**Product:** a self-driving delivery robot with an open load deck and a touchscreen

**Who it is for**
- Robot integrators, who add their own shelves and software and supply fleets to hospitals, hotels and warehouses.
- Staff there now push trolleys over the same routes.

**Job and duty**
- Carry 80 kg, including 400 x 300 mm crates. Remain level with the load centred up to 140 mm behind mid-deck.
- Drive at 1.2 m/s; climb and hold on 8 degree ramps; cross 20 mm steps.
- Stop from full speed within 0.5 m on a level floor, fully loaded.
- Run a 10 hour mixed shift; recharge within 3 hours.

**Size and mass**
- At most 650 mm long, 550 mm wide and 1,400 mm high; deck no higher than 320 mm.
- Turn round in a 750 mm aisle.
- At most 70 kg empty.

**Must fit**
- Existing dock: two sprung pins on the centre line, 108 and 142 mm above the floor, 29 V and 6 A, up to 25 mm off sideways; infrared beacon between them.
- Existing shelves: pairs of M5 screws 62 mm apart, at heights of 510, 703 and 896 mm.

**Safety and handling**
- See obstacles at shin height over at least 300 degrees.
- Emergency stop to ISO 13850.
- One person can free and push a dead robot without tools, with 100 N at the screen.

**Environment**
- Indoors and outdoors, -10 to 65 °C, IP43.

**Volume and cost**
- 1,000 a year.
- Unit cost at most EUR 3,500, tooling included over three years.

# The design

## What the ramp, the step and the aisle ask

I take 58 kg for the robot. Adding up the groups gives nearer 63 kg, so I check the drive at both.

- **Ramp:** 138 kg x 9.81 x sin 8° = 188 N. Rolling drag adds about 20 N.
- **Wheel speed:** 1.2 m/s on a 165 mm wheel is 139 rpm.
- **Energy:** 10 h at an average of 36 W is 360 Wh, or 24 V and 15 Ah.
- **Aisle:** every corner must stay within 375 mm of the turning centre.

## Keeping two tyres on the floor

| Choice | Taken | Alternative | Why it loses |
|---|---|---|---|
| Drive position | Mid-length, four casters | Driven wheels at the rear | An axle 175 mm farther back puts the head's front corners about 495 mm from the turning centre: a 990 mm circle |
| Suspension | Wheel and rear caster on a rocker | All wheels rigid | At the foot of the ramp a middle wheel hangs 178 x tan 4° = 12 mm clear |
| Motor | Hub motor | Geared motor on the axle | It would reach into the 188 mm bay that holds battery and boards |
| Scanner | In a slot under the deck | On the column | The column hides the rear half |
| Frame | Laser-cut plates and walls | Pressed pan | 1,000 a year doesn't pay for the dies |

Each rocker pivots 100 mm behind the axle. Its range of 7 degrees up and 6 down gives the wheel 23 mm of travel. A spring of 8.5 N/mm, squeezed from 94.5 to 83 mm, adds 97 N over each axle. With 80 kg in the middle I estimate 610 N on the two tyres together.

The pivot's place also sets how far back the load may sit. The frame and what it carries, about 50 kg centred some 40 mm ahead of the axle, hold the front down with 70 N m about the pivots. The springs take 19 of that, and 80 kg centred 140 mm back takes 785 x 0.04 = 31. The balance is used up at about 160 mm.

A rigid roller at each end hangs 12 mm clear of the floor. It meets a 20 mm step first and lifts the front before the casters arrive. It also catches the robot if it leans forward or back, but not sideways.

## Drive and brakes

Each motor must give (188 + 20) x 0.0825 / 2 = 8.6 N m on the ramp, or 8.9 at 63 kg. It is rated at 9 and peaks at 24, so the continuous rating has almost no reserve. Holding takes about 8 N m a wheel, against a 12 N m spring-applied brake.

The brakes alone give 2 x 12 / 0.0825 = 291 N. That stops 138 kg from 1.2 m/s in 0.34 m, if the tyres grip at a friction of 0.48, or more, as braking throws weight forward.

The axle's flats are clamped to a milled rocker, which takes the torque. The rocker turns on two plain bushes, 18.5 mm apart. With the load 140 mm back, the tyre's load of about 390 N acts 54 mm outside their middle, and the caster's load of about 270 N acts 24 mm outside. Tilt and weight together put roughly 1,700 N, or 7.4 MPa, on the outer bush. The brake's release lever ends in a finger eye behind a cap that tips open by hand. Its switch cuts the drive while the brake is released.

## A frame that opens from outside

A 5 mm bottom plate and a 4 mm top plate close on two 10 mm aluminium walls. The walls carry the pivot shaft, take M5 threads in their edges and keep wheel spray off the boards. Steel walls would add about 4 kg.

The battery slides in from the rear against a cross tie, and one strap holds it. Each wheel leaves sideways through an open bay.

## Seeing out under the load

The deck stands on four posts, which leave a 25 mm slot above the covers. The 12 mm front posts hide 3 degrees each. The rear posts are 60 x 25 mm to carry the harness inside. Set edge-on to the scanner they hide 8 degrees each; broadside they would hide 17. The view left is 338 degrees.

The deck is a 4 mm plate with four 25 mm square tubes, under a plastic cover and a 3 mm load plate. If one tube carried all 785 N at mid-span between the posts (333 mm), it would see 53 MPa. All four tubes reach the front posts only through the 4 mm deck plate, so the deck as a whole has to be load-tested.

## Column and head

The column stands at the front edge, which leaves the deck whole for a crate. It is an extrusion of 200 x 36 mm, with chambers for cables, grooves for lights and 5 mm of wall for the shelf threads. Two 25 mm square steel feet hold it. A push of 100 N at the top puts 100 x 0.984 = 98 N m on them, or 19 MPa in the bars just above their welds. The head has no hinge, because people push the robot by it.

The stop button stands on the column's front, 920 mm above the floor, where the head overhangs it by 26 mm. Its red palm head is 40 mm across, on a yellow plate of 84 x 56 mm. No hand reaches a nut inside the extrusion, so the button is first fixed to the plate. Its body then goes through a 24 mm hole into the middle chamber, and two M4 screws hold the plate in the 5 mm walls.

## One shell for both ends

The cost aim decides the base covers: one mould makes the front and rear shells. A screwed plug closes behind the hole that takes the docking receiver in front, and plastic blanks cover the rear charging holes. A stop button would fit that hole, but only 125 mm above the floor, too low for a palm. It has its place on the column instead.

## Materials and processes at 1,000 a year

| Pieces | Material | Process and what it asks |
|---|---|---|
| Bottom, top, deck, load and head plates | Steel S235 | Laser; flat, with any threads cut straight through |
| Bridges | Steel S235 | Laser and bend |
| Battery strap, shelf, brackets, stop plate | Steel DC01 | Laser, bent where needed; inside radius of one thickness |
| Frame walls, lidar riser | Aluminium 6061 | Laser; the walls' pivot bores are reamed |
| Rockers, rear posts | Aluminium 6061 | Milling |
| Pillars, cross tie, front posts | Free-cutting steel | Turning |
| Deck ribs, column feet | Steel S235 | Sawn and welded to the deck plate |
| Column | Aluminium 6063 | Extrusion; one constant section |
| Base shells, top covers, pod, head | ABS V0 | Injection moulding; drafted walls |
| Deck cover | ABS V0 | Vacuum forming; cheaper tool for a large shallow part |
| Charging bars | Brass C360 | Milling, nickel plate |

Bought: hub motors, casters, battery, motor driver, computers, lidar, cameras, touchscreen, stop button and sensors.

## Cables, assembly and service

The motor cables leave through the axles and pass openings in the frame walls. Two cables for the head climb the rear posts, run forward inside the deck and rise in the column's side chambers. The stop button's lead goes with the right one up into the head, and down the middle chamber to the button. Each lead to a shell has a loop, so the shell can be drawn off and set down.

The walls, pivot shaft and rockers are joined first and set on the bottom plate with its bridges. The harness goes in before the top plate closes the frame. Covers, deck, column and head follow. Wheels, battery and shells go on last, so they come off first.

## Check against the brief

| Target | Verdict |
|---|---|
| 80 kg; 400 x 300 mm crate | Crate fits on 452 x 466 mm; deck to be load-tested |
| Level with load 140 mm back | To be tested; estimated limit 160 mm, and less with stronger springs. Up an 8 degree ramp **missed** by calculation, as it leans back: the load pulls with 109 N at least 0.225 m above the pivots, or 25 N m, and 20 are left. The pivots' place has to be worked out anew |
| 1.2 m/s | Met: 139 rpm, of 265 at 250 W and 9 N m |
| 8 degree ramp | Short climbs met, at 8.9 N m of a 24 N m peak, and holding, at 8 of 12; long climbs aren't shown, at 8.9 of a rated 9 on estimates, and the motors' heating has to be worked out; grip on a wet ramp **missed** by calculation below a friction of about 0.4 with the load against the column, and to be tested |
| 20 mm step | **Missed** by calculation; to be tested. Fully loaded, the front casters ask an estimated 640 N, and on a dry floor, at a friction of 0.9, the tyres grip with about 610 x 0.9 = 550 N, so it needs momentum and may not cross every time. Larger casters, front and rear, must bring this below that grip, as no roller lifts the rear ones first; their size has to be worked out, and they may raise the deck. On a wet floor, at a friction of 0.5, the grip is only about 610 x 0.5 = 305 N, so momentum may still have to help there; to be tested too |
| Stop in 0.5 m | To be tested; 0.34 m calculated, plus 0.12 m for each 0.1 s that the brakes take to close, still to be worked out |
| 10 h shift | Not shown: an average of 36 W, with screen and lights dimmed, uses the whole 360 Wh, so the battery must be larger to allow for cold and ageing. Unbroken loaded driving lasts about 3.5 h |
| Recharge in 3 h | 2.5 h at the full 6 A, switched off; to be tested. Left on, 36 W take 1.2 A of it: 15 / 4.8 = 3.1 h, **missed**, so it must sleep on the dock. A larger battery may hold 18 Ah at most, so the average draw may have to fall too |
| Length, width, height | Met: 573 x 490 x 1,240 mm |
| Deck height | Met: 287 mm |
| 750 mm aisle | Met: 660 mm turning circle |
| 70 kg | Met: 58 kg, or 63 by the sum of groups |
| Dock | Contact places met: bars at 108 and 142 mm, flat over 30 mm each way. The head overhangs them by 33 mm, so the dock's depth has to be asked of the buyer, and docking tested |
| Shelves | Met: M5 at the given places |
| 300 degree view | Met: 338, at 227 to 252 mm above the floor |
| ISO 13850 stop | Met in the button's form and place: a red palm head of 40 mm that latches, on a yellow ground, 920 mm above the floor. The stop key on the screen doesn't replace it. The reach from behind a loaded deck and the stop circuit are to be tested |
| Freed and pushed by hand | Tool-free release met; pushing **missed** by calculation, and to be tested, as is the head at 150 N. Rolling takes about 20 N, but a harder push leans the robot on to a roller. Pushed backward, it starts to lean at roughly (70 - 19) N m / 1.1 m = 46 N when empty, and at about 115 N with 80 kg in the middle. Sideways, roughly 58 x 9.81 x 0.176 / 1.16 = 86 N at the screen topples it when empty. Tyres and casters must stand wider and the head lower until 100 N from any side can't; the bushes then carry more |
| -10 to 65 °C | **Missed** for charging: lithium iron phosphate cells mustn't be charged below 0 °C, so the battery needs a heater. The rest is to be tested, once the bought units' limits are known and an ABS grade that bears sunlight is chosen; covers and light diffusers have room to grow |
| IP43 | To be tested on the skin; **missed** below, as the base is open underneath round the wheels and lets in a 1 mm wire. The bay of battery and boards must be closed all round, and its cooling worked out; hub motors, sensors and plugs outside it must hold IP43 themselves |
| EUR 3,500 | Not costed; to be worked out from quotes, with tooling spread over 3,000 robots; the shared shell mould and die-free plates serve it |

Two limits go into the operating rules. The load belongs mid-deck: against the column on a downward ramp, the stop from 1.2 m/s grows to an estimated 2.5 m at a friction of about 0.5. Software should therefore hold 0.3 m/s downhill. That stop has only 138 x 1.2² / (2 x 2.5) = 40 N to spare, so below a friction of about 0.4 the robot slides at any speed. Stronger springs must load the tyres more, but they also lift the front: with the load 140 mm back on a level floor, and the pivots where they are, they may take less than 70 - 31 = 39 N m, about twice today's 19, and a backward push leans the empty robot sooner. Their force has to be worked out together with the pivots' new place and tried on a wet ramp. The top covers' screws bear straight on ABS, so they need a low tightening torque.

The model that follows still lacks six changes: the larger casters, the pivots' new place, the wider stance with a lower head, the closed bay, the stronger springs and the larger, heated battery. All hold up its release, and the stance and the springs any trial among people too.

design.py (build123d, millimetres) builds the pieces and their assembly, and ends with product, the parts list, where each made piece names the folder of its shop programs. Its other words: bodies: what moves as one, the first standing still; joins: how the copies of a body hold; joints: a tree, each at 0 in the pose drawn; holds_by: the pair that keeps a setting, or hand, or load; stops: copies that meet at the end of a range; rolls: how it runs on the floor; springs: their two ends; cables: drawn only; order: each copy with the way it comes from, and how far; show: about six seconds of the product at work; along: threaded on before the wire is fixed; carries: the load of its use; yearly: how many are made in a year; spec: the ratings, loads, sizes and flows of such a product; drives: what moves each axis; tools: tool points with their payload. Part 1 of 3:

FILE: design.py
"""Delivery carrier for 80 kg: two hub motors on rockers, four casters, an open deck, a column with a screen. The front is -y."""
import functools
import math

from build123d import *


CLEAR = {3: 3.4, 4: 4.5, 5: 5.5, 6: 6.6, 8: 9}  # ISO 273, medium
PITCH = {3: 0.5, 4: 0.7, 5: 0.8, 6: 1, 8: 1.25}
SUNK_HEAD = {3: 6.72, 4: 8.96, 5: 11.2}  # ISO 10642
PILOT = 2.3  # for 2.9 thread-forming screws
DRAFT, BOSS_DRAFT = 1, 0.5
SHEET_T = 2

# Base and deck: every outline lies at a radius round one core, whose sides are flat in the middle and bow back toward the corners
CORE_X, CORE_Y, SIDE_FLAT, END_FLAT, BOW = 150, 175, 20, 40, 11
SKIRT_Z, LEDGE_Z, SHOULDER_Z, BAND_Z, COVER_Z = 35, 79, 191, 201, 227
SKIRT_R, SKIRT_TOP_R, WAIST_R, SHOULDER_R, BAND_R, BAND_TOP_R, COVER_R = 95, 92.5, 86, 80, 75, 74.5, 54
SHELL_WALL, WALL, SEAM = 3, 2.5, 0.5
LEAN = math.degrees(math.atan((WAIST_R - SHOULDER_R) / (SHOULDER_Z - LEDGE_Z)))
CAP_W, CAP_H, CAP_T, CAP_Z = 31, 90, 1.5, 142
CAP_SCREWS = [(u, v) for u in (-8, 8) for v in (-7, 16)]
MAGNET, MAGNET_PLACES = (6, 3), [(-8, 4.5), (8, 4.5)]
CAP_EDGE, CAP_PORT, CAP_PORT_D, LEVER_WINDOW = -14, 30, 20, (34, 34)  # a cap tips over that edge, into the window, when its lower end is pressed with 14 N
RIM_Z = BAND_Z + 0.3  # the shells slide in under the top covers
COVER_SCREWS = [(s * x, y) for s in (-1, 1) for x, y in ((180, 40), (55, 205))]
WELL_D = 9.5
SENSOR_HOLE, PANEL_HOLE, SONAR_X, SONAR_Z, EYE_Z = 16, 16.2, 13.5, 177, 125
BAR_ZS, BAR_L, BAR_W, BAR_FOOT, BAR_H, BAR_STEP, BAR_EDGE, BAR_SCREW_X, BAR_THREAD = (108, 142), 70, 10, 3, 11, 1.5, 2, 22, 6
LUG_T, SPACER_D = 0.8, 5
STOP_D, STOP_RIM, STOP_HEAD, STOP_RING, STOP_PROUD = 24, 8, 40, 26, 24
STOP_L, STOP_STEM, STOP_STROKE = 28, 8, 4
STOP_Z, STOP_PLATE = 920, (84, 56)  # on the column's front

# Frame
FLOOR_Z, FLOOR_T, FLOOR_R, FLOOR_END = 44, 5, 88, 110
ROOF_Z, PLATE_T, ROOF_R = 194, 4, 70
BRIDGE_Z, BRIDGE_R, BRIDGE_W, BRIDGE_TOE, BRIDGE_WEB, BRIDGE_ARM = 92, 69, 132, 79, 112, 124
REAR_W, REAR_ARM, REAR_TOE, REAR_WEB = 212, 138, 64, 118
BRIDGE_SCREWS, REAR_BRIDGE_SCREWS = ([(-40, y), (40, y)] for y in (90, 75))
PILLAR_D, THREAD_L, LEAD = 16, 14, 0.5
LONG_PILLARS = [(s * x, y) for s in (-1, 1) for x, y in ((188, 138), (106, 216))]
SHORT_PILLARS = [(-50, 228), (50, 228)]
FRAME_X, FRAME_T, FRAME_FRONT, FRAME_STEP, TIE_Y, TIE_Z = 99, 10, -112, 120, 60, 135
FLOOR_SCREW_YS, REAR_SCREW_YS, ROOF_SCREW_YS = (-90, -25, 70), (150, 205), (-90, 0, 95, 205)
NOTCH_Y, NOTCH_Z, NOTCH_W, GUARD_T, MOTOR_WAY = 50, 175, 26, 1.5, (30, 46)
SIDE_T, SIDE_W, SIDE_L, SIDE_TOP, SIDE_WAIST, SIDE_TOE = 3, 58, 200, 186, 70, 212
SIDE_SCREWS = [(219, -92), (219, 92)]
ARCH_X, ARCH_W, ARCH_Y, ARCH_Z, ARCH_SCREW_Y = 175, 58, 91, 181, 101
FLOOR_UNDER, ROOF_TOP, BRIDGE_TOP = FLOOR_Z - FLOOR_T, ROOF_Z + PLATE_T, BRIDGE_Z + PLATE_T
FRAME_IN, FRAME_OUT = FRAME_X - FRAME_T / 2, FRAME_X + FRAME_T / 2

# Wheels
WHEEL_D, TYRE_W, TYRE_CROWN, WHEEL_X, HUB_D, HUB_W = 165, 48, 4, 176, 106, 66
RIM_D, STATOR_D, STATOR_W, AXLE_D, AXLE_FLATS, AXLE_END = 134, 118, 38, 16, 14, 107
MOTOR_BEARINGS = (-30, 18)  # 6003
LEVER_Z, LEVER_T, LEVER_L, LEVER_SWING, LEVER_PIN_R = 36, 4, 32, 28, 8.5  # the brake's hand release
EYE_D, EYE_BORE, EYE_L = 19, 15, 11  # the lever's finger eye
CASTER_D, CASTER_W, CASTER_TWIN, CASTER_X, CASTER_WHEEL_Y, CASTER_DOT_R = 75, 17, 20, 146, 158, 22
TRAIL, CASTER_ROOM, MOUNT_T, CASTER_HOLES = 20, 134, 4, (46, 46)
ROLLER_D, ROLLER_W, ROLLER_Y, ROLLER_LIFT, ROLLER_HOLES = 65, 24, 220, 12, (48, 28)
ROLLER_AXLE = 8
AXLE_Z, CASTER_Y, ROLLER_Z = WHEEL_D / 2, CASTER_WHEEL_Y + TRAIL, ROLLER_LIFT + ROLLER_D / 2
MOUNT_Z = BRIDGE_Z - MOUNT_T

# Rockers: each joins a drive wheel to a rear caster, and a spring over the axle presses the tyre down. The pivot lies far enough back for 80 kg centred up to 160 behind the axle.
# The tyres carry 350 N empty and 610 loaded. The ends of an 8 degree ramp turn the rockers by 5 degrees each way, and a 20 mm step by 6; the wheels travel 23 in all
PIVOT_Y, PIVOT_Z, BUMP, DROOP = 100, 62, 7, 6
SHAFT_D, JOURNAL_D, JOURNAL_PLAY, SHAFT_THREAD, WASHER_D, WASHER_T = 20, 17, 0.02, 16, 30, 3
SLEEVE_D, SLEEVE_L = 20, 30.5  # inner ring IR 17 x 20 x 30.5
SHAFT_DRAW = 1.5  # each journal ends so far inside its sleeve, so that the screw clamps thin washers and a thin wall too
BUSH_D, BUSH_L, BUSH_FLANGE = 23, 11.5, 1.5  # ISO 3547
ROCKER_W, ROCKER_NOSE, ROCKER_TAIL, NOSE_H, ROCKER_SLOPE, PIVOT_BOSS, ROCKER_BLEND = 27, -65, 128, 16, (30, 62), 16, 10
CLAMP_L, CLAMP_T, CLAMP_GAP, CLAMP_HOLES, SADDLE_L, SEAT_PLAY = 45, 8, 0.5, (15, 28), 60, 0.2  # its screws are tightened to 3.5 N m
ARM_T, ARM_SCREW_Y = 8, 106
BUFFER_D, BUFFER_H, DROOP_ARM, BUMP_ARM = 20, 15, 45, 150  # one buffer stands under the rocker, and one hangs over its nose
SPRING_D, SPRING_WIRE, SPRING_COILS, SPRING_FREE = 26, 3, 8, 94.5  # 8.5 N/mm, and 97 N on a level floor
SPIGOT_D, SPIGOT_T, SPIGOT_THREAD = 19, 5, 8
ROCKER_X, SHAFT_BODY, SHAFT_END = FRAME_OUT + WASHER_T + SLEEVE_L / 2, FRAME_IN - WASHER_T, FRAME_OUT + WASHER_T + SLEEVE_L - SHAFT_DRAW
BUMP_Z = ROOF_Z - (BRIDGE_Z - FLOOR_Z)  # the end of a short pillar under the top plate
ROCKER_Z = round(PIVOT_Z + (FLOOR_Z + BUFFER_H - PIVOT_Z) * math.cos(math.radians(DROOP)) + (DROOP_ARM + BUFFER_D / 2) * math.sin(math.radians(DROOP)), 1)
ROCKER_TOP = round(PIVOT_Z + (BUMP_Z - BUFFER_H - PIVOT_Z) * math.cos(math.radians(BUMP)) - (BUMP_ARM + BUFFER_D / 2) * math.sin(math.radians(BUMP)), 1)
SADDLE_Z, SEAT_Z, SPRING_L = AXLE_Z - AXLE_FLATS / 2 + CLAMP_GAP, AXLE_Z + AXLE_FLATS / 2, ROOF_Z - ROCKER_TOP
CLAMP_Z = SADDLE_Z - CLAMP_GAP - CLAMP_T

# Battery and electronics
BATTERY, BATTERY_PLUG, MAT, MAT_Y = (186, 145, 95), (-62, 174), (128, 78, 1), 159
STRAP_W, STRAP_T, PAD_X, PAD_L, PAD_T, PAD_SQUEEZE = 32, 3, 55, 60, 6, 2
TOP_PAD, TOP_PAD_X, TOP_PAD_Y = (15, 100, 3), 30, 140
BATTERY_BACK = TIE_Y + PILLAR_D / 2 + BATTERY[1]
FRAME_END = BATTERY_BACK + PAD_T - PAD_SQUEEZE
TRUNK, TRUNK_L, TRUNK_X, TRUNK_Y = 25, 62, 118.5, 103
BAY_Y, BOARD, BOARD_T, BOARD_HOLES, WALL_BOARD = 166, (142, 82), 1.6, (132, 72), (-38, 146)
SHELF_Z, SHELF_X, SHELF_W, SHELF_HOLES = 132, 78, 86, (176, 56)
STANDOFF_D, TALL_STANDOFF, SHORT_STANDOFF, STUD_L = 4.2, 12, 8, 6
RESISTOR, RESISTOR_PLACE, RESISTOR_SCREWS = (98, 48, 26), (-10, -35), [(-35, -18.5), (35, 18.5)]
DRIVER_H = 24
DRIVER_SOCKETS = {"resistor": (-14, -26, 10), "left": (14, -26, 18), "right": (38, -26, 18), "can": (54, -26, 8), "brakes": (-4, 26, 10), "supply": (50, 26, 16)}  # x, y, width
COMPUTER_SOCKETS = {"supply": (-47, 10), "control": (-28, 13), "lidar": (-10, 13), "network": (46, 16)}  # x, width
POWER_SOCKETS = {"battery": (-51, -33), "drive": (50, -33), "dock": (-61, -11), "socket": (-62, 4), "switch": (-14, 12), "computer": (60, 8), "head": (60, 22),
                 "brakes": (-4, 25), "stop": (-4, 35), "left lever": (7, 35), "right lever": (14.5, 35), "control": (-31, 35)}  # x, y
CONTROL_SOCKETS = {"rear left": (-50, -1), "computer": (-28, -1), "power": (-6, -1), "can": (15, -1), "imu": (28, -1), "rear right": (50, -1),
                   "front left": (-14, 1), "dock": (0, 1), "front right": (14, 1)}  # x, and the edge that it faces
XT60, XT30 = 7.2, 5  # pitch of the plugs' poles
LOWER_Z, UPPER_Z = BRIDGE_Z + TALL_STANDOFF, SHELF_Z + SHORT_STANDOFF
LIDAR_TOP, LIDAR_D, LIDAR_BASE, LIDAR_BASE_H, LIDAR_HOLES, RISER_T, HANGER_HOLES, COLLAR_T = 247, 37, 56, 15, (40, 40), 12, (72, 72), 5
LIDAR_Z, IMU_Y, IMU_HOLES = ROOF_Z + RISER_T, -60, 40
WAY_D = 18  # holes for cable bushes

# Posts and deck
DECK_Z, DECK_TOP, DECK_R, DECK_TOP_R, DECK_WALL, DECK_EDGE = 252, 287, 80.5, 78.5, 2.9, 4
LOAD_T, LOAD_R, TONGUE_W, DECK_PLATE_R = 3, 76, 260, 75
POST_D, POST_X, POST_Y = 12, 150, -171
DUCT_L, DUCT_W, DUCT_EDGE, DUCT_RADIUS, DUCT_ANGLE = 60, 25, 2, 211, 40  # edge-on to the lidar
DUCT_WAY, DUCT_SCREW = (28, 20), 22
RIB, RIB_WALL, RIB_L = 25, 2, 432
RIB_X, RIB_HOLES = 172, (-195, -85, 85, 195)
FOOT, FOOT_L, FOOT_BEVEL, FOOT_THREAD, FOOT_PLAY = 25, 125, 20, 9, 2
POST_L, RIB_Z = DECK_Z - ROOF_TOP, DECK_Z + PLATE_T

# Column
COLUMN_W, COLUMN_D, COLUMN_Y, COLUMN_TOP, COLUMN_WALL, NOSE_R, HEEL_R = 200, 36, -233, 1057, 2.8, 6, 3
NOSE_FLAT, NOSE_BOW = 60, 3.5
LIGHT_W, LIGHT_Y, LIP_T, GROOVE_W, GROOVE_D = 13, 1, 2, 17, 9
END_PLAY, END_PAD_T, COLUMN_Z, COLUMN_PLAY = 4.5, 6, 285, 0.5  # it hangs on its screws, in a notch of the load plate
FOOT_X, FOOT_ZS, SHELF_ZS = 31, (298, 318), (510, 703, 896)
POCKET, PORT_D, WAY_X, LAMP_WAY_D, LAMP_WAY_Z, STRIP_L = (28, 26), 11, 73, 10, 1042, 735
POCKET_WALL, PORT_X, DIFFUSER_Z = (COLUMN_D - POCKET[1]) / 2, FOOT_X + (POCKET[0] + PORT_D) / 2, DECK_TOP - LOAD_T
COLUMN_L, COLUMN_FACE, COLUMN_BACK = COLUMN_TOP - COLUMN_Z, COLUMN_Y - COLUMN_D / 2, COLUMN_Y + COLUMN_D / 2
FOOT_Y = COLUMN_BACK - POCKET_WALL - FOOT / 2
RIB_Y = FOOT_Y + FOOT / 2 + RIB_L / 2
RIBS = [(s * x, RIB_Y) for s in (-1, 1) for x in (FOOT_X, RIB_X)]
LOAD_SCREWS = [(x, y + dy) for x, y in RIBS for dy in RIB_HOLES]

# Camera pod
POD_R, POD_X, POD_Y, POD_Z, POD_TOP, POD_FLAT, POD_CHIN, POD_SLANT, POD_BLEND = 40, 20, -250, 1016, 1056, 39, 35.5, 45, 15
PANE, PANE_T, PANE_R, PANE_Z, LENSES = (40, 23), 1, 5, 1029, ((0, 5), (-9, 3))
CAMERA, CAMERA_SCREW_X, POD_OPENING, PLUG_WAY, LENS_PLAY, LENS_SEAT, LENS_GAP = (36, 18, 8), 13, (30, 12), (14, 8), 0.6, (26, 9), 1.45
BRACKET_T, BRACKET_W, BRACKET_SCREW, POD_SCREW, CAMERA_WAY_Z, CAMERA_WAY_D = 1.5, 40, (31, 1032), (11, 13), 1021, 24
CLINCH_D = 4.2  # hole for an M3 clinch nut
CAMERA_SET = WALL + 1 + CAMERA[2]

# Head: x across, y up the screen, z out of it
HEAD_Y, HEAD_Z, TILT = -266, 1159, 25
HEAD_W, HEAD_H, HEAD_D, HEAD_R, HEAD_SEAM, HEAD_EDGE, CHEEK_EDGE = 288, 180, 48, 20, 25, 3, 8
SCREEN, MODULE, MODULE_T, FOAM_T, FOAM_SQUEEZE = (224, 126), (232, 140), 6, 2, 0.65
MIC_Y, MIC_PITCH, MIC_D, PHOTOCELL = 77, 35, 2.5, (-121, 62)
HEAD_SCREWS = [(x, y) for x in (-131, 131) for y in (-78, 78)] + [(0, 80.5)]
BOSS_D, BOSS_Z, HEAD_WELL_D, LIP, LIP_H = 6.2, -12, 6.2, 1.1, 2
SCREEN_HOLES, SCREEN_PLATE, HOST, HOST_HOLES, HOST_Y = (248, 90), (260, 110), (100, 70), (92, 62), 18
GRILLE_X, GRILLE_Y, GRILLE_STEP, GRILLE_HOLE = 50, 3, 10, 3.5
SPEAKER_Z, SPEAKER_EAR, BAFFLE_D = -55, 40, 66
HEAD_PLATE_BACK, HEAD_PLATE_FRONT, HEAD_PLATE_R = (97, 15), (102, -25), 4  # corners, from the middle of the column
HEAD_PLATE_T, FLOOR_WAY_D, HEAD_SPACER_D = 6, 20, 12
MODULE_Z = -(WALL + FOAM_T - FOAM_SQUEEZE)
SCREEN_PLATE_Z = MODULE_Z - MODULE_T - (FOAM_T - FOAM_SQUEEZE)
HOST_Z = SCREEN_PLATE_Z - SHORT_STANDOFF
HOST_PLUG_Z, CLIP_X, CLIP_Y = HOST_Z - BOARD_T - 4, 30, -45
HEAD = Plane((0, HEAD_Y, HEAD_Z), x_dir=(1, 0, 0), z_dir=Vector(0, -1, 0).rotate(Axis.X, -TILT))

BASE = (Align.CENTER, Align.CENTER, Align.MIN)
HANG = (Align.CENTER, Align.CENTER, Align.MAX)
TURNS = (Rot(0, 0, 0), Rot(0, 0, 180))  # rear and front; left and right
FLIP = Rot(180, 0, 0)
DUCTS = [Rot(0, 0, 90 + s * DUCT_ANGLE) * Pos(DUCT_RADIUS, 0) for s in (-1, 1)]
DUCT_SCREWS = [tuple((duct * Pos(s * DUCT_SCREW, 0)).position)[:2] for duct in DUCTS for s in (-1, 1)]
DUCT_WAYS = [tuple(duct.position)[:2] for duct in DUCTS]
POSTS = [(-POST_X, POST_Y), (POST_X, POST_Y)]


def tan(degrees):
    return math.tan(math.radians(degrees))


def grid(size, x=0, y=0):
    return [(x + i * size[0] / 2, y + j * size[1] / 2) for i in (-1, 1) for j in (-1, 1)]


def both(points):
    """The points, and the same turned half round."""
    return [(s * x, s * y) for s in (1, -1) for x, y in points]


def ahead(points):
    """The points, turned half round to the front."""
    return [(-x, -y) for x, y in points]


def pairs(points):
    """The points on the left, then their mirror images on the right."""
    return [(s * x, y) for s in (1, -1) for x, y in points]


def on_walls(ys):
    return pairs([(FRAME_X, y) for y in ys])


def bay_wall(side, height=SHORT_STANDOFF):
    """The seat of the motor driver (1) or of the power board (-1), z into the bay."""
    return Plane((side * FRAME_IN, *WALL_BOARD), x_dir=(0, -1, 0), z_dir=(-side, 0, 0)).offset(height)


def wall_r(z):
    return WAIST_R - (z - LEDGE_Z) * tan(LEAN)


def end_wall(z, x=0, depth=0):
    """The outside of the rear wall at that height, z outward."""
    return Plane((x, CORE_Y + wall_r(z), z), x_dir=(-1, 0, 0), z_dir=(0, 1, tan(LEAN))).offset(-depth)


def side_wall(depth=0, side=1):
    """The middle of the seam cap, z outward."""
    return Plane((side * (CORE_X + wall_r(CAP_Z)), 0, CAP_Z), x_dir=(0, side, 0), z_dir=(side, 0, tan(LEAN))).offset(-depth)


def bow(run):
    """Radius and angle of the arc that falls back by BOW over that run."""
    radius = (run ** 2 + BOW ** 2) / (2 * BOW)
    return radius, math.degrees(math.asin(run / radius))


SIDE_BOW, END_BOW = bow(CORE_Y - BOW - SIDE_FLAT), bow(CORE_X - BOW - END_FLAT)
ARCS = [((CORE_X - SIDE_BOW[0], SIDE_FLAT), *SIDE_BOW), ((CORE_X - BOW, CORE_Y - BOW), 0, 90 - SIDE_BOW[1] - END_BOW[1]), ((END_FLAT, CORE_Y - END_BOW[0]), *END_BOW)]


def outline(r):
    with BuildSketch() as plan:
        with BuildLine():
            Line((CORE_X + r, 0), (CORE_X + r, SIDE_FLAT))
            start = 0
            for centre, radius, angle in ARCS:
                if radius + r:
                    CenterArc(centre, radius + r, start, angle)
                start += angle
            Polyline((END_FLAT, CORE_Y + r), (0, CORE_Y + r), (0, 0), (CORE_X + r, 0))
        make_face()
        mirror(about=Plane.YZ)
        mirror(about=Plane.XZ)
    return plan.sketch


def swept(points, fillets=(), start=SEAM / 2):
    """A section (radius, z) carried round the rear half of the base. One that reaches radius 0 is closed across the middle."""
    with BuildSketch(Plane.XZ) as section:
        Polygon(*points, align=None)
        for corner, radius in fillets:
            fillet(section.vertices().sort_by_distance((*corner, 0))[0], radius)
    face = section.sketch.face().moved(Pos(CORE_X, SIDE_FLAT))
    with BuildPart() as ring:
        extrude(face, SIDE_FLAT - start, dir=(0, -1, 0))
        for centre, _, angle in ARCS:
            upright = Axis((*centre, 0), (0, 0, 1))
            revolve(face, upright, angle)
            face = face.rotate(upright, angle)
        extrude(face, END_FLAT, dir=(-1, 0, 0))
        mirror(about=Plane.YZ)
        if middle := [z for r, z in points if r == 0]:
            with BuildSketch(Plane.XY.offset(min(middle))):
                add(outline(0))
                split(bisect_by=Plane.XZ.offset(-start), keep=Keep.BOTTOM)
            extrude(amount=max(middle) - min(middle))
    return ring.part


def bent(path, thickness, plane):
    """The section of a sheet whose middle follows the path, bent at an inside radius of one thickness."""
    with BuildSketch(plane) as section:
        with BuildLine():
            FilletPolyline(*path, radius=1.5 * thickness)
        trace(line_width=thickness)
    return section.sketch


def turned(points):
    with BuildPart() as body:
        with BuildSketch(Plane.XZ):
            Polygon(*points, align=None)
        revolve(axis=Axis.Z)
    return body.part


def tapped(d, depth):
    """A blind thread from z = 0 down, with three pitches of tap drill beyond it."""
    core, end = (d - PITCH[d]) / 2, depth + 3 * PITCH[d]
    return turned([(0, 0), (0, -end - core / tan(70)), (core, -end), (core, -depth), (d / 2, -depth), (d / 2, 0)])


def sunk(d, depth):
    """A clearance hole from z = 0 down, countersunk for ISO 10642."""
    return turned([(0, 0), (0, -depth), (CLEAR[d] / 2, -depth), (CLEAR[d] / 2, (CLEAR[d] - SUNK_HEAD[d]) / 2), (SUNK_HEAD[d] / 2, 0)])


def tapered(d, height):
    """A drafted pin, d across at z = 0, that grows toward z = height."""
    return turned([(0, 0), (d / 2, 0), (d / 2 + abs(height) * tan(BOSS_DRAFT), height), (0, height)][:: 1 if height > 0 else -1])


def pilot(depth):
    """A drafted hole for a thread-forming screw, from z = 0 to z = depth."""
    return turned([(0, 0), (PILOT / 2, 0), (PILOT / 2 - abs(depth) * tan(BOSS_DRAFT), depth), (0, depth)][:: 1 if depth > 0 else -1])


def tube(outer, inner, length):
    return turned([(inner / 2, 0), (outer / 2, 0), (outer / 2, length), (inner / 2, length)])


# ---------------------------------------------------------------- frame
DROOP_BUFFERS, BUMP_BUFFERS, SPRINGS = (pairs([(ROCKER_X, y)]) for y in (PIVOT_Y - DROOP_ARM, PIVOT_Y - BUMP_ARM, 0))
ARCH_SCREWS = pairs([(ARCH_X, s * ARCH_SCREW_Y) for s in (-1, 1)])
RESISTOR_HOLES = [(RESISTOR_PLACE[0] + x, RESISTOR_PLACE[1] + y) for x, y in RESISTOR_SCREWS]
IMU_SCREWS = [(s * IMU_HOLES / 2, IMU_Y) for s in (-1, 1)]
FLOOR_TAPS = ((4, ARCH_SCREWS + RESISTOR_HOLES), (5, REAR_BRIDGE_SCREWS + ahead(BRIDGE_SCREWS)), (6, DROOP_BUFFERS))
ROOF_TAPS = ((3, IMU_SCREWS), (4, both(COVER_SCREWS) + grid(HANGER_HOLES)), (6, SPRINGS))


def make_bottom_plate():
    """Each wheel's bay is open to the side, and has a window under the axle clamp."""
    with BuildPart() as plate:
        with BuildSketch(Plane.XY.offset(FLOOR_Z)) as plan:
            add(outline(FLOOR_R))
            split(bisect_by=Plane.XZ.offset(-FLOOR_END))
            fillet(plan.vertices().group_by(Axis.Y)[-1], 6)
            with Locations(*TURNS):
                for start, width in ((WHEEL_X - TYRE_W / 2 - 5, WHEEL_D + 1), (WHEEL_X - HUB_W / 2 - 3, HUB_D), (ROCKER_X - ROCKER_W / 2 - 2, CLAMP_L + 5)):
                    with Locations((start, 0)):
                        RectangleRounded(CORE_X, width, 3, align=(Align.MIN, Align.CENTER), mode=Mode.SUBTRACT)
            with Locations((0, -ROLLER_Y - 20)):
                RectangleRounded(ROLLER_W + 20, ROLLER_D + 50, 6, mode=Mode.SUBTRACT)
            with Locations(*pairs([(CASTER_X, -CASTER_Y)])):
                Circle(CASTER_ROOM / 2, mode=Mode.SUBTRACT)
            with Locations(*pairs([(CASTER_X + CASTER_ROOM / 4, -CASTER_Y - CASTER_ROOM / 4)])):
                Rectangle(CASTER_ROOM + 20, CASTER_ROOM - 20, mode=Mode.SUBTRACT)
            for d, points in ((CLEAR[6], ahead(SHORT_PILLARS)), (CLEAR[5], on_walls(FLOOR_SCREW_YS)), (CLEAR[4], both(SIDE_SCREWS)), *FLOOR_TAPS):
                with Locations(*points):
                    Circle(d / 2, mode=Mode.SUBTRACT)
        extrude(amount=-FLOOR_T)
    return plate.part


def make_top_plate():
    with BuildPart() as plate:
        with BuildSketch(Plane.XY.offset(ROOF_Z)):
            add(outline(ROOF_R))
            RectangleRounded(LIDAR_BASE + 2, LIDAR_BASE + 2, 6, mode=Mode.SUBTRACT)
            for d, points in ((WAY_D, DUCT_WAYS), (CLEAR[6], ahead(LONG_PILLARS) + BUMP_BUFFERS + POSTS + DUCT_SCREWS), (CLEAR[5], on_walls(ROOF_SCREW_YS)), *ROOF_TAPS):
                with Locations(*points):
                    Circle(d / 2, mode=Mode.SUBTRACT)
        extrude(amount=PLATE_T)
    return plate.part


WALL_EDGE_SEATS = ([Pos(y, ROOF_Z) * Rot(-90, 0, 0) for y in ROOF_SCREW_YS] + [Pos(y, FLOOR_Z) * Rot(90, 0, 0) for y in FLOOR_SCREW_YS]
                   + [Pos(y, BRIDGE_TOP) * Rot(90, 0, 0) for y in REAR_SCREW_YS] + [Pos(FRAME_END, TIE_Z) * Rot(0, 90, 0)])


def notch(inset):
    """Where the harness crosses a frame wall: it is laid in from above, plugs and all."""
    with BuildSketch() as way:
        with Locations((NOTCH_Y, NOTCH_Z)):
            Circle(NOTCH_W / 2 - inset)
            Rectangle(NOTCH_W - 2 * inset, ROOF_Z - NOTCH_Z, align=(Align.CENTER, Align.MIN))
    return way.sketch


def make_frame_wall():
    """x runs to the rear, and y is the height above the floor. It carries the pivot, and keeps the wheel's spray from the boards."""
    with BuildPart() as wall:
        with BuildSketch() as side:
            Polygon((FRAME_FRONT, FLOOR_Z), (FRAME_STEP, FLOOR_Z), (FRAME_STEP, BRIDGE_TOP), (FRAME_END, BRIDGE_TOP), (FRAME_END, ROOF_Z), (FRAME_FRONT, ROOF_Z), align=None)
            fillet([v for v in side.vertices() if abs(v.X - FRAME_STEP) < 1], ROCKER_BLEND)
            add(notch(0), mode=Mode.SUBTRACT)
            with Locations((0, AXLE_Z)):  # the motor's cable rises and falls here, and its plug passes
                SlotOverall(*MOTOR_WAY[::-1], rotation=90, mode=Mode.SUBTRACT)
            for d, points in ((JOURNAL_D, [(PIVOT_Y, PIVOT_Z)]), (CLEAR[6], [(TIE_Y, TIE_Z)]), (3, grid(BOARD_HOLES, *WALL_BOARD))):  # the first is H7
                with Locations(*points):
                    Circle(d / 2, mode=Mode.SUBTRACT)
        extrude(amount=FRAME_T / 2, both=True)
        with Locations(*WALL_EDGE_SEATS):
            add(tapped(5, THREAD_L), mode=Mode.SUBTRACT)
    return wall.part


def make_cross_tie():
    """Spaces the frame walls, and is the battery's front stop."""
    return pillar(PILLAR_D, 2 * FRAME_IN)


BRIDGE_PATH, REAR_PATH = ([(CORE_Y + BRIDGE_R, BRIDGE_Z + PLATE_T / 2), (web, BRIDGE_Z + PLATE_T / 2), (web, FLOOR_Z + PLATE_T / 2), (toe, FLOOR_Z + PLATE_T / 2)]
                          for web, toe in ((BRIDGE_WEB, BRIDGE_TOE), (REAR_WEB, REAR_TOE)))
CASTER_SCREWS = grid(CASTER_HOLES, -CASTER_X, CASTER_Y) + grid(CASTER_HOLES, CASTER_X, CASTER_Y) + grid(ROLLER_HOLES, 0, ROLLER_Y)


def make_caster_bridge():
    with BuildPart() as bridge:
        extrude(bent(BRIDGE_PATH, PLATE_T, Plane.YZ), BRIDGE_W / 2, both=True)
        with BuildSketch(Plane.XY.offset(BRIDGE_Z)) as arms:
            add(outline(BRIDGE_R))
            split(bisect_by=Plane.XZ.offset(-BRIDGE_ARM), keep=Keep.BOTTOM)
            fillet(arms.vertices().group_by(Axis.Y)[0], 6)
        extrude(amount=PLATE_T)
        with Locations(*LONG_PILLARS, *SHORT_PILLARS, *CASTER_SCREWS):
            Hole(CLEAR[6] / 2, 2 * BRIDGE_Z)
        with Locations(*BRIDGE_SCREWS):
            Hole(CLEAR[5] / 2, 2 * BRIDGE_Z)
        with Locations(*grid(BOARD_HOLES, 0, BAY_Y)):
            Hole(STANDOFF_D / 2, 2 * BRIDGE_Z)
        with Locations(*grid(SHELF_HOLES, 0, BAY_Y)):
            Hole(4 / 2, 2 * BRIDGE_Z)
    return bridge.part


def make_rear_bridge():
    """Carries the battery and the rear roller. Its toe runs under the pivot shaft."""
    with BuildPart() as bridge:
        extrude(bent(REAR_PATH, PLATE_T, Plane.YZ), BRIDGE_W / 2, both=True)
        with BuildSketch(Plane.XY.offset(BRIDGE_Z)) as arms:
            with Locations((0, REAR_ARM)):
                Rectangle(REAR_W, CORE_Y, align=(Align.CENTER, Align.MIN))
            add(outline(BRIDGE_R), mode=Mode.INTERSECT)
            fillet([v for v in arms.vertices() if abs(v.X) > REAR_W / 2 - 1], 6)
        extrude(amount=PLATE_T)
        with Locations(*REAR_BRIDGE_SCREWS, *on_walls(REAR_SCREW_YS)):
            Hole(CLEAR[5] / 2, 2 * BRIDGE_Z)
        with Locations(*grid(ROLLER_HOLES, 0, ROLLER_Y)):
            Hole(6 / 2, 2 * BRIDGE_Z)
    return bridge.part


def pillar(d, length):
    with BuildPart() as bar:
        Cylinder(d / 2, length, align=BASE)
        chamfer(bar.edges().filter_by(GeomType.CIRCLE), LEAD)
        with Locations(Pos(0, 0, length), FLIP):
            add(tapped(6, THREAD_L), mode=Mode.SUBTRACT)
    return bar.part


def make_long_pillar():
    return pillar(PILLAR_D, ROOF_Z - BRIDGE_TOP)


def make_short_pillar():
    return pillar(PILLAR_D, BRIDGE_Z - FLOOR_Z)


def side_x(z):
    """The middle of the side bracket's web, which lies against the pad inside the shells."""
    return CORE_X + wall_r(z) - (CAP_T + SHELL_WALL + SIDE_T / 2) / math.cos(math.radians(LEAN))


SIDE_PATH = [(side_x(SIDE_TOP), SIDE_TOP), (side_x(FLOOR_Z + SIDE_T / 2), FLOOR_Z + SIDE_T / 2), (SIDE_TOE, FLOOR_Z + SIDE_T / 2)]


def make_side_bracket():
    """Closes the wheel's bay, and holds both shells at their seam. Behind the cap it carries the main switch or the charging socket, and has a window to the brake lever."""
    waist, neck = SIDE_WAIST - CAP_Z, SIDE_W / 2
    with BuildPart() as bracket:
        extrude(bent(SIDE_PATH, SIDE_T, Plane.XZ), SIDE_L / 2, both=True)
        with BuildSketch(side_wall()):
            Polygon((neck, CAP_H), (neck, waist + 30), (neck + 30, waist), (SIDE_L, waist), (SIDE_L, CAP_H), align=None)
            mirror(about=Plane.YZ)
            with Locations((0, CAP_EDGE - LEVER_WINDOW[1] / 2)):
                RectangleRounded(*LEVER_WINDOW, 4)
            with Locations((0, CAP_PORT)):
                Circle(PANEL_HOLE / 2)
        extrude(amount=10, both=True, mode=Mode.SUBTRACT)
        with Locations(*[(x, y, FLOOR_Z) for x, y in SIDE_SCREWS]):
            Hole(4 / 2, 2 * SIDE_T)
        with Locations(*[side_wall().location * Pos(u, v) for u, v in CAP_SCREWS]):
            Hole(3 / 2, 10)
    return bracket.part


def hat(leg, toe, floor, top):
    """The path of a hat-shaped bracket that stands on floor, with its underside at top."""
    low, high = floor + SHEET_T / 2, top + SHEET_T / 2
    return [(-toe, low), (-leg, low), (-leg, high), (leg, high), (leg, low), (toe, low)]


ARCH_PATH = hat(ARCH_Y, ARCH_SCREW_Y + 7, FLOOR_Z, ARCH_Z)
SHELF_PATH = hat(SHELF_X, SHELF_HOLES[0] / 2 + 8, BRIDGE_TOP, SHELF_Z)


def make_wheel_arch():
    with BuildPart() as arch:
        extrude(bent(ARCH_PATH, SHEET_T, Plane.XZ), ARCH_W / 2, both=True)
        with Locations(*both([(ARCH_SCREW_Y, 0)])):
            Hole(CLEAR[4] / 2, ARCH_Z)
    return arch.part


def make_battery_strap():
    """With the rear shell and this strap off, the battery slides out backward."""
    with BuildPart() as strap:
        with BuildSketch():
            RectangleRounded(2 * FRAME_X + 18, STRAP_W, 4)
        extrude(amount=STRAP_T)
        with Locations(*both([(FRAME_X, 0)])):
            Hole(CLEAR[5] / 2)
    return strap.part


def make_battery_mat():
    """The battery slides on it, clear of the roller's screws."""
    with BuildPart() as mat:
        Box(*MAT, align=BASE)
    return mat.part


def make_battery_pad():
    with BuildPart() as pad:
        Box(PAD_L, STRAP_W - 2, PAD_T, align=BASE)
    return pad.part


def make_battery_top_pad():
    """Holds the battery down, clear of the top plate."""
    with BuildPart() as pad:
        Box(*TOP_PAD, align=HANG)
    return pad.part


def make_electronics_shelf():
    with BuildPart() as shelf:
        extrude(bent(SHELF_PATH, SHEET_T, Plane.XZ), SHELF_W / 2, both=True)
        with Locations(*grid(SHELF_HOLES)):
            Hole(CLEAR[4] / 2, 2 * SHELF_Z)
        with Locations(*grid(BOARD_HOLES)):
            Hole(STANDOFF_D / 2, 2 * SHELF_Z)
    return shelf.part


def make_lidar_riser():
    with BuildPart() as riser:
        with BuildSketch():
            RectangleRounded(LIDAR_BASE, LIDAR_BASE, 6)
            Circle(WAY_D / 2 + 3, mode=Mode.SUBTRACT)
        extrude(amount=RISER_T)
        with Locations(*grid(LIDAR_HOLES)):
            Hole(CLEAR[3] / 2)
    return riser.part


def make_lidar_hanger():
    """Closes the top plate from below. The lidar comes down with it, and out through the battery's bay."""
    with BuildPart() as hanger:
        with BuildSketch():
            RectangleRounded(HANGER_HOLES[0] + 14, HANGER_HOLES[1] + 14, 7)
            for d, points in ((WAY_D, [(0, 0)]), (CLEAR[3], grid(LIDAR_HOLES)), (CLEAR[4], grid(HANGER_HOLES))):
                with Locations(*points):
                    Circle(d / 2, mode=Mode.SUBTRACT)
        extrude(amount=-PLATE_T)
    return hanger.part


def make_lidar_collar():
    """Seals the top covers round the lidar."""
    return tube(LIDAR_BASE - 2, LIDAR_D + 4, COLLAR_T)


# ---------------------------------------------------------------- rockers
CLAMP_SCREWS, ARM_SCREWS = grid(CLAMP_HOLES, ROCKER_X), grid(CLAMP_HOLES, ROCKER_X, ARM_SCREW_Y)


def rocker_outline():
    """x runs to the rear, and y is the height above the floor."""
    saddle, chin = SADDLE_L / 2, ROCKER_TOP - NOSE_H
    with BuildSketch() as side:
        Polygon((ROCKER_NOSE, chin), (-saddle - NOSE_H, chin), (-saddle, SADDLE_Z), (saddle, SADDLE_Z), (saddle + ROCKER_BLEND, ROCKER_Z), (PIVOT_Y, ROCKER_Z),
                (PIVOT_Y + PIVOT_BOSS / 2, PIVOT_Z - PIVOT_BOSS / 2), (ROCKER_TAIL, BRIDGE_Z - NOSE_H - 2), (ROCKER_TAIL, BRIDGE_Z), (ROCKER_SLOPE[1], BRIDGE_Z), (ROCKER_SLOPE[0], ROCKER_TOP), (ROCKER_NOSE, ROCKER_TOP), align=None)
        with Locations((PIVOT_Y, PIVOT_Z)):
            Circle(PIVOT_BOSS)
        fillet(side.vertices().group_by(Axis.X)[0] + side.vertices().group_by(Axis.X)[-1], 3)
        fillet([v for v in side.vertices() if ROCKER_NOSE + 5 < v.X < ROCKER_TAIL - 5], ROCKER_BLEND)
    return side.sketch


def make_rocker():
    """Alike on both sides. The axle bears upward in its seat, and is clamped from below."""
    top, under = Rot(-90, 0, 0), Rot(90, 0, 0)
    with BuildPart() as rocker:
        extrude(rocker_outline(), ROCKER_W / 2, dir=(0, 0, 1), both=True)
        with Locations(Pos(0, SEAT_Z) * under):
            Box(AXLE_D + SEAT_PLAY, ROCKER_W, AXLE_D, align=BASE, mode=Mode.SUBTRACT)
        with Locations(Pos(PIVOT_Y, PIVOT_Z, ROCKER_W / 2), Pos(PIVOT_Y, PIVOT_Z, -ROCKER_W / 2) * FLIP):
            CounterSinkHole(BUSH_D / 2, BUSH_D / 2 + LEAD, counter_sink_angle=90)  # H7
        for points, z, way, depth in ((CLAMP_SCREWS, SADDLE_Z, under, THREAD_L), (ARM_SCREWS, BRIDGE_Z, top, THREAD_L), (SPRINGS[:1], ROCKER_TOP, top, SPIGOT_THREAD)):
            with Locations(*[Pos(y, z, x - ROCKER_X) * way for x, y in points]):
                add(tapped(6, depth), mode=Mode.SUBTRACT)
    return rocker.part


def make_axle_clamp():
    with BuildPart() as clamp:
        Box(ROCKER_W, CLAMP_L, CLAMP_T, align=BASE)
        with Locations(*grid(CLAMP_HOLES)):
            Hole(CLEAR[6] / 2)
    return clamp.part


def make_caster_arm():
    """The left one; the right one is the same, turned over."""
    inner, outer, front = ROCKER_X - ROCKER_W / 2 - 1, ROCKER_X + ROCKER_W / 2 + 1, ARM_SCREW_Y - CLAMP_L / 2
    half = CASTER_HOLES[0] / 2 + 9
    with BuildPart() as arm:
        with BuildSketch() as plan:
            Polygon((inner, front), (outer, front), (outer, ARM_SCREW_Y), (CASTER_X + half, CASTER_Y - half), (CASTER_X + half, CASTER_Y + half), (CASTER_X - half, CASTER_Y + half),
                    (CASTER_X - half, REAR_ARM), (inner, ROCKER_TAIL), align=None)
            fillet(plan.vertices(), 6)
            with Locations(*ARM_SCREWS, *grid(CASTER_HOLES, CASTER_X, CASTER_Y)):
                Circle(CLEAR[6] / 2, mode=Mode.SUBTRACT)
        extrude(amount=ARM_T / 2, both=True)
    return arm.part


def make_pivot_shaft():
    """A screw in each end clamps washer, sleeve and frame wall against the shoulder."""
    journal = (JOURNAL_D - JOURNAL_PLAY) / 2
    with BuildPart() as shaft:
        add(turned([(0, 0), (SHAFT_D / 2, 0), (SHAFT_D / 2, SHAFT_BODY), (journal, SHAFT_BODY), (journal, SHAFT_END - LEAD), (journal - LEAD, SHAFT_END), (0, SHAFT_END)]))
        with Locations((0, 0, SHAFT_END)):
            add(tapped(8, SHAFT_THREAD), mode=Mode.SUBTRACT)
        mirror(about=Plane.XY)
    return shaft.part


def make_pivot_sleeve():
    return tube(SLEEVE_D, JOURNAL_D, SLEEVE_L)


def make_pivot_bush():
    bore, seat, neck = SLEEVE_D / 2 + 0.03, (BUSH_D + 0.05) / 2, BUSH_FLANGE - BUSH_L
    return turned([(bore, neck), (seat, neck), (seat, 0), (WASHER_D / 2, 0), (WASHER_D / 2, BUSH_FLANGE), (bore, BUSH_FLANGE)])


def make_shaft_washer():
    return tube(WASHER_D, JOURNAL_D, WASHER_T)


def make_end_washer():
    return tube(WASHER_D, CLEAR[8], WASHER_T)


def make_rocker_spring():
    return tube(SPRING_D, SPRING_D - 2 * SPRING_WIRE, SPRING_L)


def make_spring_spigot():
    return tube(SPIGOT_D, CLEAR[6], SPIGOT_T)


def make_rocker_buffer():
    with BuildPart() as buffer:
        Cylinder(BUFFER_D / 2, BUFFER_H, align=BASE)
        Cylinder(6 / 2, STUD_L, align=HANG)
    return buffer.part


# ---------------------------------------------------------------- wheels: z is the axle, outward
def make_motor_stator():
    """Axle with two flats, spider, 27-slot stack and the brake lever's seat. Windings, brake, encoder and the cable's bore are left out."""
    tail, shoulder, lever = AXLE_END - WHEEL_X, ROCKER_X + ROCKER_W / 2 - WHEEL_X, LEVER_Z + LEVER_T + 0.1
    with BuildPart() as stator:
        with BuildSketch(Plane.XY.offset(-STATOR_W / 2)):
            Circle(STATOR_D / 2)
            Circle(STATOR_D / 2 - 18, mode=Mode.SUBTRACT)
            with PolarLocations(STATOR_D / 2, 27):
                Rectangle(22, 3, mode=Mode.SUBTRACT)
        extrude(amount=STATOR_W)
        Cylinder(STATOR_D / 2 - 17, 4)
        add(turned([(0, tail), (AXLE_D / 2, tail), (AXLE_D / 2, shoulder), (8.5, shoulder), (8.5, MOTOR_BEARINGS[0] + 10), (11, MOTOR_BEARINGS[0] + 10),
                    (11, MOTOR_BEARINGS[1]), (8.5, MOTOR_BEARINGS[1]), (8.5, LEVER_Z - 2), (12, LEVER_Z - 2), (12, LEVER_Z - 0.1), (5, LEVER_Z - 0.1), (5, lever), (6.5, lever),
                    (6.5, lever + 2), (0, lever + 2)]))
        with Locations((0, -LEVER_PIN_R, LEVER_Z - 1)):
            Cylinder(1.5, LEVER_T + 1, align=BASE)
        with Locations((0, AXLE_FLATS / 2 + 2, shoulder), (0, -AXLE_FLATS / 2 - 2, shoulder)):
            Box(AXLE_D, 4, shoulder - tail, align=HANG, mode=Mode.SUBTRACT)
        with Locations((0, 0, tail)):
            Cylinder(5, 3, align=BASE, mode=Mode.SUBTRACT)
    return stator.part


def make_brake_lever():
    """A finger in its eye, through the seam cap's opening, throws it either way. Thrown over, it holds the brake open and its switch cuts the drive."""
    with BuildPart() as lever:
        with BuildSketch(Plane.XY.offset(LEVER_Z)):
            Circle(13)
            SlotCenterPoint((0, LEVER_L / 2), (0, 0), 12)
            Circle(5.05, mode=Mode.SUBTRACT)
            SlotArc(Edge.make_circle(LEVER_PIN_R, start_angle=270 - LEVER_SWING / 2, end_angle=270 + LEVER_SWING / 2), 3.1, mode=Mode.SUBTRACT)
        extrude(amount=LEVER_T)
        with Locations((0, LEVER_L, LEVER_Z)):
            Cylinder(EYE_D / 2, EYE_L, align=BASE)
        with Locations((0, LEVER_L, LEVER_Z + EYE_L)):  # its floor keeps the finger off the hub
            CounterSinkHole(EYE_BORE / 2, EYE_BORE / 2 + 1, EYE_L - 1, 90)
    return lever.part


def make_motor_rotor():
    """Rim, magnet ring and both side covers as one."""
    rim, hub, side, face, gap = RIM_D / 2, HUB_D / 2, TYRE_W / 2, HUB_W / 2, STATOR_D / 2 + 0.6
    inner, outer = MOTOR_BEARINGS
    with BuildPart() as rotor:
        add(turned([(9, face), (9, face - 3), (15, face - 3), (15, outer + 10), (17.5, outer + 10), (17.5, outer), (23, outer), (23, face - 4), (hub - 5, face - 4),
                    (hub - 5, side - 4), (gap, side - 4), (gap, 4 - side), (hub - 5, 4 - side), (hub - 5, 4 - face), (23, 4 - face), (23, inner + 10), (17.5, inner + 10),
                    (17.5, inner), (9, inner), (9, -face), (hub - 2, -face), (hub, 2 - face), (hub, -side), (rim, -side), (rim, side), (hub, side), (hub, face - 2), (hub - 2, face)]))
    return rotor.part


def make_motor_bearing():
    return tube(35, 17, 10)


def crowned(outer, inner, width, crown):
    with BuildPart() as tyre:
        with BuildSketch(Plane.XZ):
            with BuildLine():
                Polyline((outer / 2 - crown, width / 2), (inner / 2, width / 2), (inner / 2, -width / 2), (outer / 2 - crown, -width / 2))
                ThreePointArc((outer / 2 - crown, -width / 2), (outer / 2, 0), (outer / 2 - crown, width / 2))
            make_face()
        revolve(axis=Axis.Z)
    return tyre.part


def make_tyre():
    return crowned(WHEEL_D, RIM_D, TYRE_W, TYRE_CROWN)

def make_caster_mount():
    """Top plate and kingpin; z is the height above the floor."""
    under = MOUNT_Z
    with BuildPart() as mount:
        with BuildSketch(Plane.XY.offset(under)):
            RectangleRounded(CASTER_HOLES[0] + 14, CASTER_HOLES[1] + 14, 7)
            with Locations(*grid(CASTER_HOLES)):
                Circle(CLEAR[6] / 2, mode=Mode.SUBTRACT)
        extrude(amount=MOUNT_T)
        add(turned([(0, under - 18), (6, under - 18), (6, under - 8), (16, under - 8), (16, under - 3), (12, under - 3), (12, under), (0, under)]))
    return mount.part


def make_caster_fork():
    """The body between the twin wheels, which trail toward -y."""
    under, hub = MOUNT_Z, CASTER_D / 2 - 11
    with BuildPart() as fork:
        with BuildSketch(Plane.YZ):
            with Locations((-TRAIL, CASTER_D / 2)):
                Circle(hub)
            Polygon((-TRAIL - hub, CASTER_D / 2), (hub - TRAIL, CASTER_D / 2 - 6), (16, under - 20), (16, under - 9), (-20, under - 9), align=None)
            with Locations((-TRAIL, CASTER_D / 2)):
                Circle(5.05, mode=Mode.SUBTRACT)
        extrude(amount=7, both=True)
        add(turned([(0, under - 22), (10, under - 22), (10, under - 10), (22, under - 10), (22, under - 0.5), (0, under - 0.5)]))
        add(turned([(0, under - 18.1), (6.05, under - 18.1), (6.05, under - 8.05), (16.05, under - 8.05), (16.05, under - 2.95), (12.05, under - 2.95), (12.05, under), (0, under)]), mode=Mode.SUBTRACT)
    return fork.part


def make_caster_wheels():
    with BuildPart() as wheels:
        with Locations((0, 0, -CASTER_TWIN), (0, 0, CASTER_TWIN)):
            add(crowned(CASTER_D, CASTER_D - 14, CASTER_W, 1.5))
            Cylinder(CASTER_D / 2 - 7, CASTER_W - 3)
        Cylinder(5, 2 * CASTER_TWIN)
        with Locations((0, 0, 7.1), FLIP * Pos(0, 0, 7.1)):
            Cylinder(9, CASTER_TWIN - 7, align=BASE)
        with Locations(Pos(0, 0, CASTER_TWIN + CASTER_W / 2), FLIP * Pos(0, 0, CASTER_TWIN + CASTER_W / 2)):
            with PolarLocations(CASTER_DOT_R, 8):
                Cylinder(2, 6, align=HANG, mode=Mode.SUBTRACT)
    return wheels.part


def make_roller_fork():
    """Rigid caster that meets a step first, and catches the robot before it tips."""
    with BuildPart() as fork:
        with BuildSketch(Plane.YZ):
            Polygon((-8, ROLLER_Z - 8), (8, ROLLER_Z - 8), (20, MOUNT_Z), (-20, MOUNT_Z), align=None)
        extrude(amount=ROLLER_W / 2 + 3.5, both=True)
        with Locations((0, 0, MOUNT_Z)):
            Box(ROLLER_W + 1, ROLLER_D, BRIDGE_Z, align=HANG, mode=Mode.SUBTRACT)
        with BuildSketch(Plane.XY.offset(MOUNT_Z)):
            RectangleRounded(ROLLER_HOLES[0] + 14, ROLLER_HOLES[1] + 14, 7)
            with Locations(*grid(ROLLER_HOLES)):
                Circle(CLEAR[6] / 2, mode=Mode.SUBTRACT)
        extrude(amount=MOUNT_T)
        with Locations((0, 0, ROLLER_Z)):
            Cylinder(ROLLER_AXLE / 2, ROLLER_W + 2, rotation=(0, 90, 0))
    return fork.part


def make_roller_wheel():
    with BuildPart() as wheel:
        Cylinder(ROLLER_D / 2, ROLLER_W)
        fillet(wheel.edges().filter_by(GeomType.CIRCLE), 2)
        Cylinder(8, ROLLER_W + 0.8)
        Hole(ROLLER_AXLE / 2 + 0.05)
    return wheel.part


# ---------------------------------------------------------------- covers of the base: the rear halves
def shell_line(inset):
    """The section of the base shell, inset from its outside."""
    return [(SKIRT_R - inset, SKIRT_Z), (SKIRT_TOP_R - inset, LEDGE_Z - inset), (wall_r(LEDGE_Z - inset) - inset, LEDGE_Z - inset),
            (wall_r(SHOULDER_Z - inset) - inset, SHOULDER_Z - inset), (BAND_R - inset, SHOULDER_Z - inset), (BAND_TOP_R - inset, BAND_Z - inset), (COVER_R, BAND_Z - inset)]


SENSOR_SEATS = [end_wall(SONAR_Z, -SONAR_X), end_wall(SONAR_Z, SONAR_X), end_wall(EYE_Z)]
BAR_SEATS, LUG_SEATS = ([end_wall(z, s * BAR_SCREW_X) for z in BAR_ZS] for s in (-1, 1))
LUGS = [TURNS[1] * end_wall(z, BAR_SCREW_X, SHELL_WALL).location * TURNS[1] for z in BAR_ZS]
CAP_SEATS, MAGNET_SEATS = ([Plane(side_wall(CAP_T, s).location * Pos(u, v)) for s in (-1, 1) for u, v in places if s * u > 0] for places in (CAP_SCREWS, MAGNET_PLACES))
SHELL_HOLES = ((SENSOR_SEATS[:2], SENSOR_HOLE), (SENSOR_SEATS[2:], PANEL_HOLE), (BAR_SEATS, CLEAR[3]), (LUG_SEATS, SPACER_D + 0.2), (MAGNET_SEATS, MAGNET[0] + 1))


def cap_cuts(side):
    """The cap's recess, and the two openings in its floor, drafted for the slide that forms them. The openings are."""
    start, depth = Plane((side * (CORE_X + wall_r(CAP_Z) - 10), 0, CAP_Z), x_dir=(0, side, 0), z_dir=(side, 0, 0)), 20
    with BuildSketch(start) as whole:
        SlotOverall(CAP_H + 0.3, CAP_W + 0.3, rotation=90)
    with BuildSketch(start) as ways:
        SlotOverall(CAP_H + 0.3, CAP_W + 0.3, rotation=90)
        with Locations((0, CAP_EDGE)):
            Rectangle(2 * CAP_W, CAP_H, align=(Align.CENTER, Align.MIN), mode=Mode.SUBTRACT)
        with Locations((0, CAP_PORT)):
            Circle(CAP_PORT_D / 2)
    cuts = []
    for sketch, floor in ((whole, CAP_T), (ways, CAP_T + SHELL_WALL)):
        with BuildPart() as cut:
            extrude(sketch.sketch, depth, dir=start.z_dir, taper=-DRAFT)
            split(bisect_by=side_wall(floor, side))
        cuts.append(cut.part)
    return cuts


@functools.cache
def shell_moulding():
    with BuildPart() as shell:
        add(swept(shell_line(0) + shell_line(SHELL_WALL)[::-1]))
        for side in (-1, 1):
            with BuildSketch(side_wall(1, side)):  # pad behind the cap's recess
                pad = [(SEAM / 2, -CAP_H / 2 - 3), (CAP_W / 2 + 2.7, -CAP_H / 2 - 3), (CAP_W / 2 + 4.2, CAP_H / 2 + 2.5), (SEAM / 2, CAP_H / 2 + 2.5)]
                Polygon(*[(side * u, v) for u, v in pad[::side]], align=None)
            extrude(amount=1 - CAP_T - SHELL_WALL)
            for cut in cap_cuts(side):
                add(cut, mode=Mode.SUBTRACT)
    return shell.part


def make_base_shell():
    """Its flange rests on the top plate. It slides off lengthwise once its four seam screws are out."""
    with BuildPart() as shell:
        add(shell_moulding())
        for seats, d in SHELL_HOLES:
            with Locations(*seats):
                Hole(d / 2, SHELL_WALL + 1)
        with Locations(*CAP_SEATS):
            add(sunk(3, SHELL_WALL + 1), mode=Mode.SUBTRACT)
    return shell.part


def make_lower_rub_strip():
    return swept([(WAIST_R, LEDGE_Z), (SKIRT_TOP_R - 0.3, LEDGE_Z), (SKIRT_TOP_R - 0.8, LEDGE_Z + 2), (wall_r(LEDGE_Z + 4), LEDGE_Z + 4)])


def make_upper_rub_strip():
    return swept([(BAND_R, SHOULDER_Z), (SHOULDER_R, SHOULDER_Z), (SHOULDER_R - 0.4, SHOULDER_Z + 1.5), ((BAND_R + BAND_TOP_R) / 2, (SHOULDER_Z + BAND_Z) / 2)])


def make_seam_cap():
    """Of metal, so that it tips and doesn't bend."""
    with BuildPart() as cap:
        with BuildSketch():
            SlotOverall(CAP_H, CAP_W, rotation=90)
        extrude(amount=CAP_T)
    return cap.part


def cover_line(inset):
    return [(BAND_TOP_R - inset, RIM_Z), (BAND_TOP_R - 0.1 - inset, BAND_Z + 2 - 0.3 * inset), (COVER_R - inset / 2, COVER_Z - inset), (0, COVER_Z - inset)]


@functools.cache
def top_cover():
    outside, inside = cover_line(0), cover_line(WALL)
    with BuildPart() as cover:
        add(swept(outside + inside[::-1], [(outside[2], 8), (inside[2], 8 - WALL)]))
        with Locations(*[(x, y, ROOF_TOP) for x, y in COVER_SCREWS]):  # screw wells
            add(tapered(WELL_D + 4, COVER_Z - ROOF_TOP - 1))
        with Locations(*[(x, y, ROOF_TOP + WALL) for x, y in COVER_SCREWS]):
            add(tapered(WELL_D, COVER_Z - ROOF_TOP), mode=Mode.SUBTRACT)
            Hole(CLEAR[5] / 2, WALL + 1)  # wide, so that the cover can grow on the steel
        with Locations((0, 0, COVER_Z)):
            Hole(LIDAR_D / 2 + 3, WALL + 1)
    return cover.part


def make_front_top_cover():
    with BuildPart() as cover:
        add(top_cover())
        with Locations(*[(x, -y, COVER_Z) for x, y in POSTS]):
            Hole(POST_D / 2 + 1, WALL + 1)
    return cover.part


def make_rear_top_cover():
    with BuildPart() as cover:
        add(top_cover())
        with BuildSketch(Plane.XY.offset(COVER_Z)):
            with Locations(*DUCTS):
                RectangleRounded(DUCT_L + 2, DUCT_W + 2, DUCT_EDGE + 1)
        extrude(amount=-WALL - 1, mode=Mode.SUBTRACT)
    return cover.part


def make_charging_bar():
    with BuildPart() as bar:
        with BuildSketch():
            SlotOverall(BAR_L, BAR_W)
        extrude(amount=BAR_FOOT)
        with BuildSketch():
            SlotOverall(BAR_L - 2 * BAR_STEP, BAR_W - 2 * BAR_STEP)
        extrude(amount=BAR_H)
        fillet(bar.edges().group_by(Axis.Z)[-1], BAR_EDGE)
        with Locations(*[Pos(s * BAR_SCREW_X, 0) * FLIP for s in (-1, 1)]):
            add(tapped(3, BAR_THREAD), mode=Mode.SUBTRACT)
    return bar.part


def make_rear_bar():
    """A blank in the place of a charging bar, over its holes: both shells are alike."""
    with BuildPart() as bar:
        with BuildSketch():
            SlotOverall(BAR_L, BAR_W)
        extrude(amount=BAR_FOOT, taper=DRAFT)
        fillet(bar.edges().group_by(Axis.Z)[-1], BAR_EDGE)
    return bar.part


# ---------------------------------------------------------------- posts and deck
def make_front_post():
    return pillar(POST_D, POST_L)


def make_rear_post():
    with BuildPart() as post:
        with BuildSketch():
            RectangleRounded(DUCT_L, DUCT_W, DUCT_EDGE)
            SlotOverall(*DUCT_WAY, mode=Mode.SUBTRACT)  # the harness rises here
        extrude(amount=POST_L)
        with Locations(*[Pos(s * DUCT_SCREW, 0) * end for s in (-1, 1) for end in (Pos(0, 0, POST_L), FLIP)]):
            add(tapped(6, THREAD_L), mode=Mode.SUBTRACT)
    return post.part


def make_deck_plate():
    with BuildPart() as plate:
        with BuildSketch(Plane.XY.offset(DECK_Z)):
            add(outline(DECK_PLATE_R))
            with Locations(*DUCT_WAYS):
                Circle(WAY_D / 2, mode=Mode.SUBTRACT)
            with Locations(*POSTS, *DUCT_SCREWS):
                Circle(CLEAR[6] / 2, mode=Mode.SUBTRACT)
            with Locations(*LOAD_SCREWS):
                Circle(4 / 2, mode=Mode.SUBTRACT)
        extrude(amount=PLATE_T)
    return plate.part


def box_tube(side, wall, plane):
    with BuildSketch(plane) as section:
        RectangleRounded(side, side, wall + 1)
        RectangleRounded(side - 2 * wall, side - 2 * wall, 1, mode=Mode.SUBTRACT)
    return section.sketch
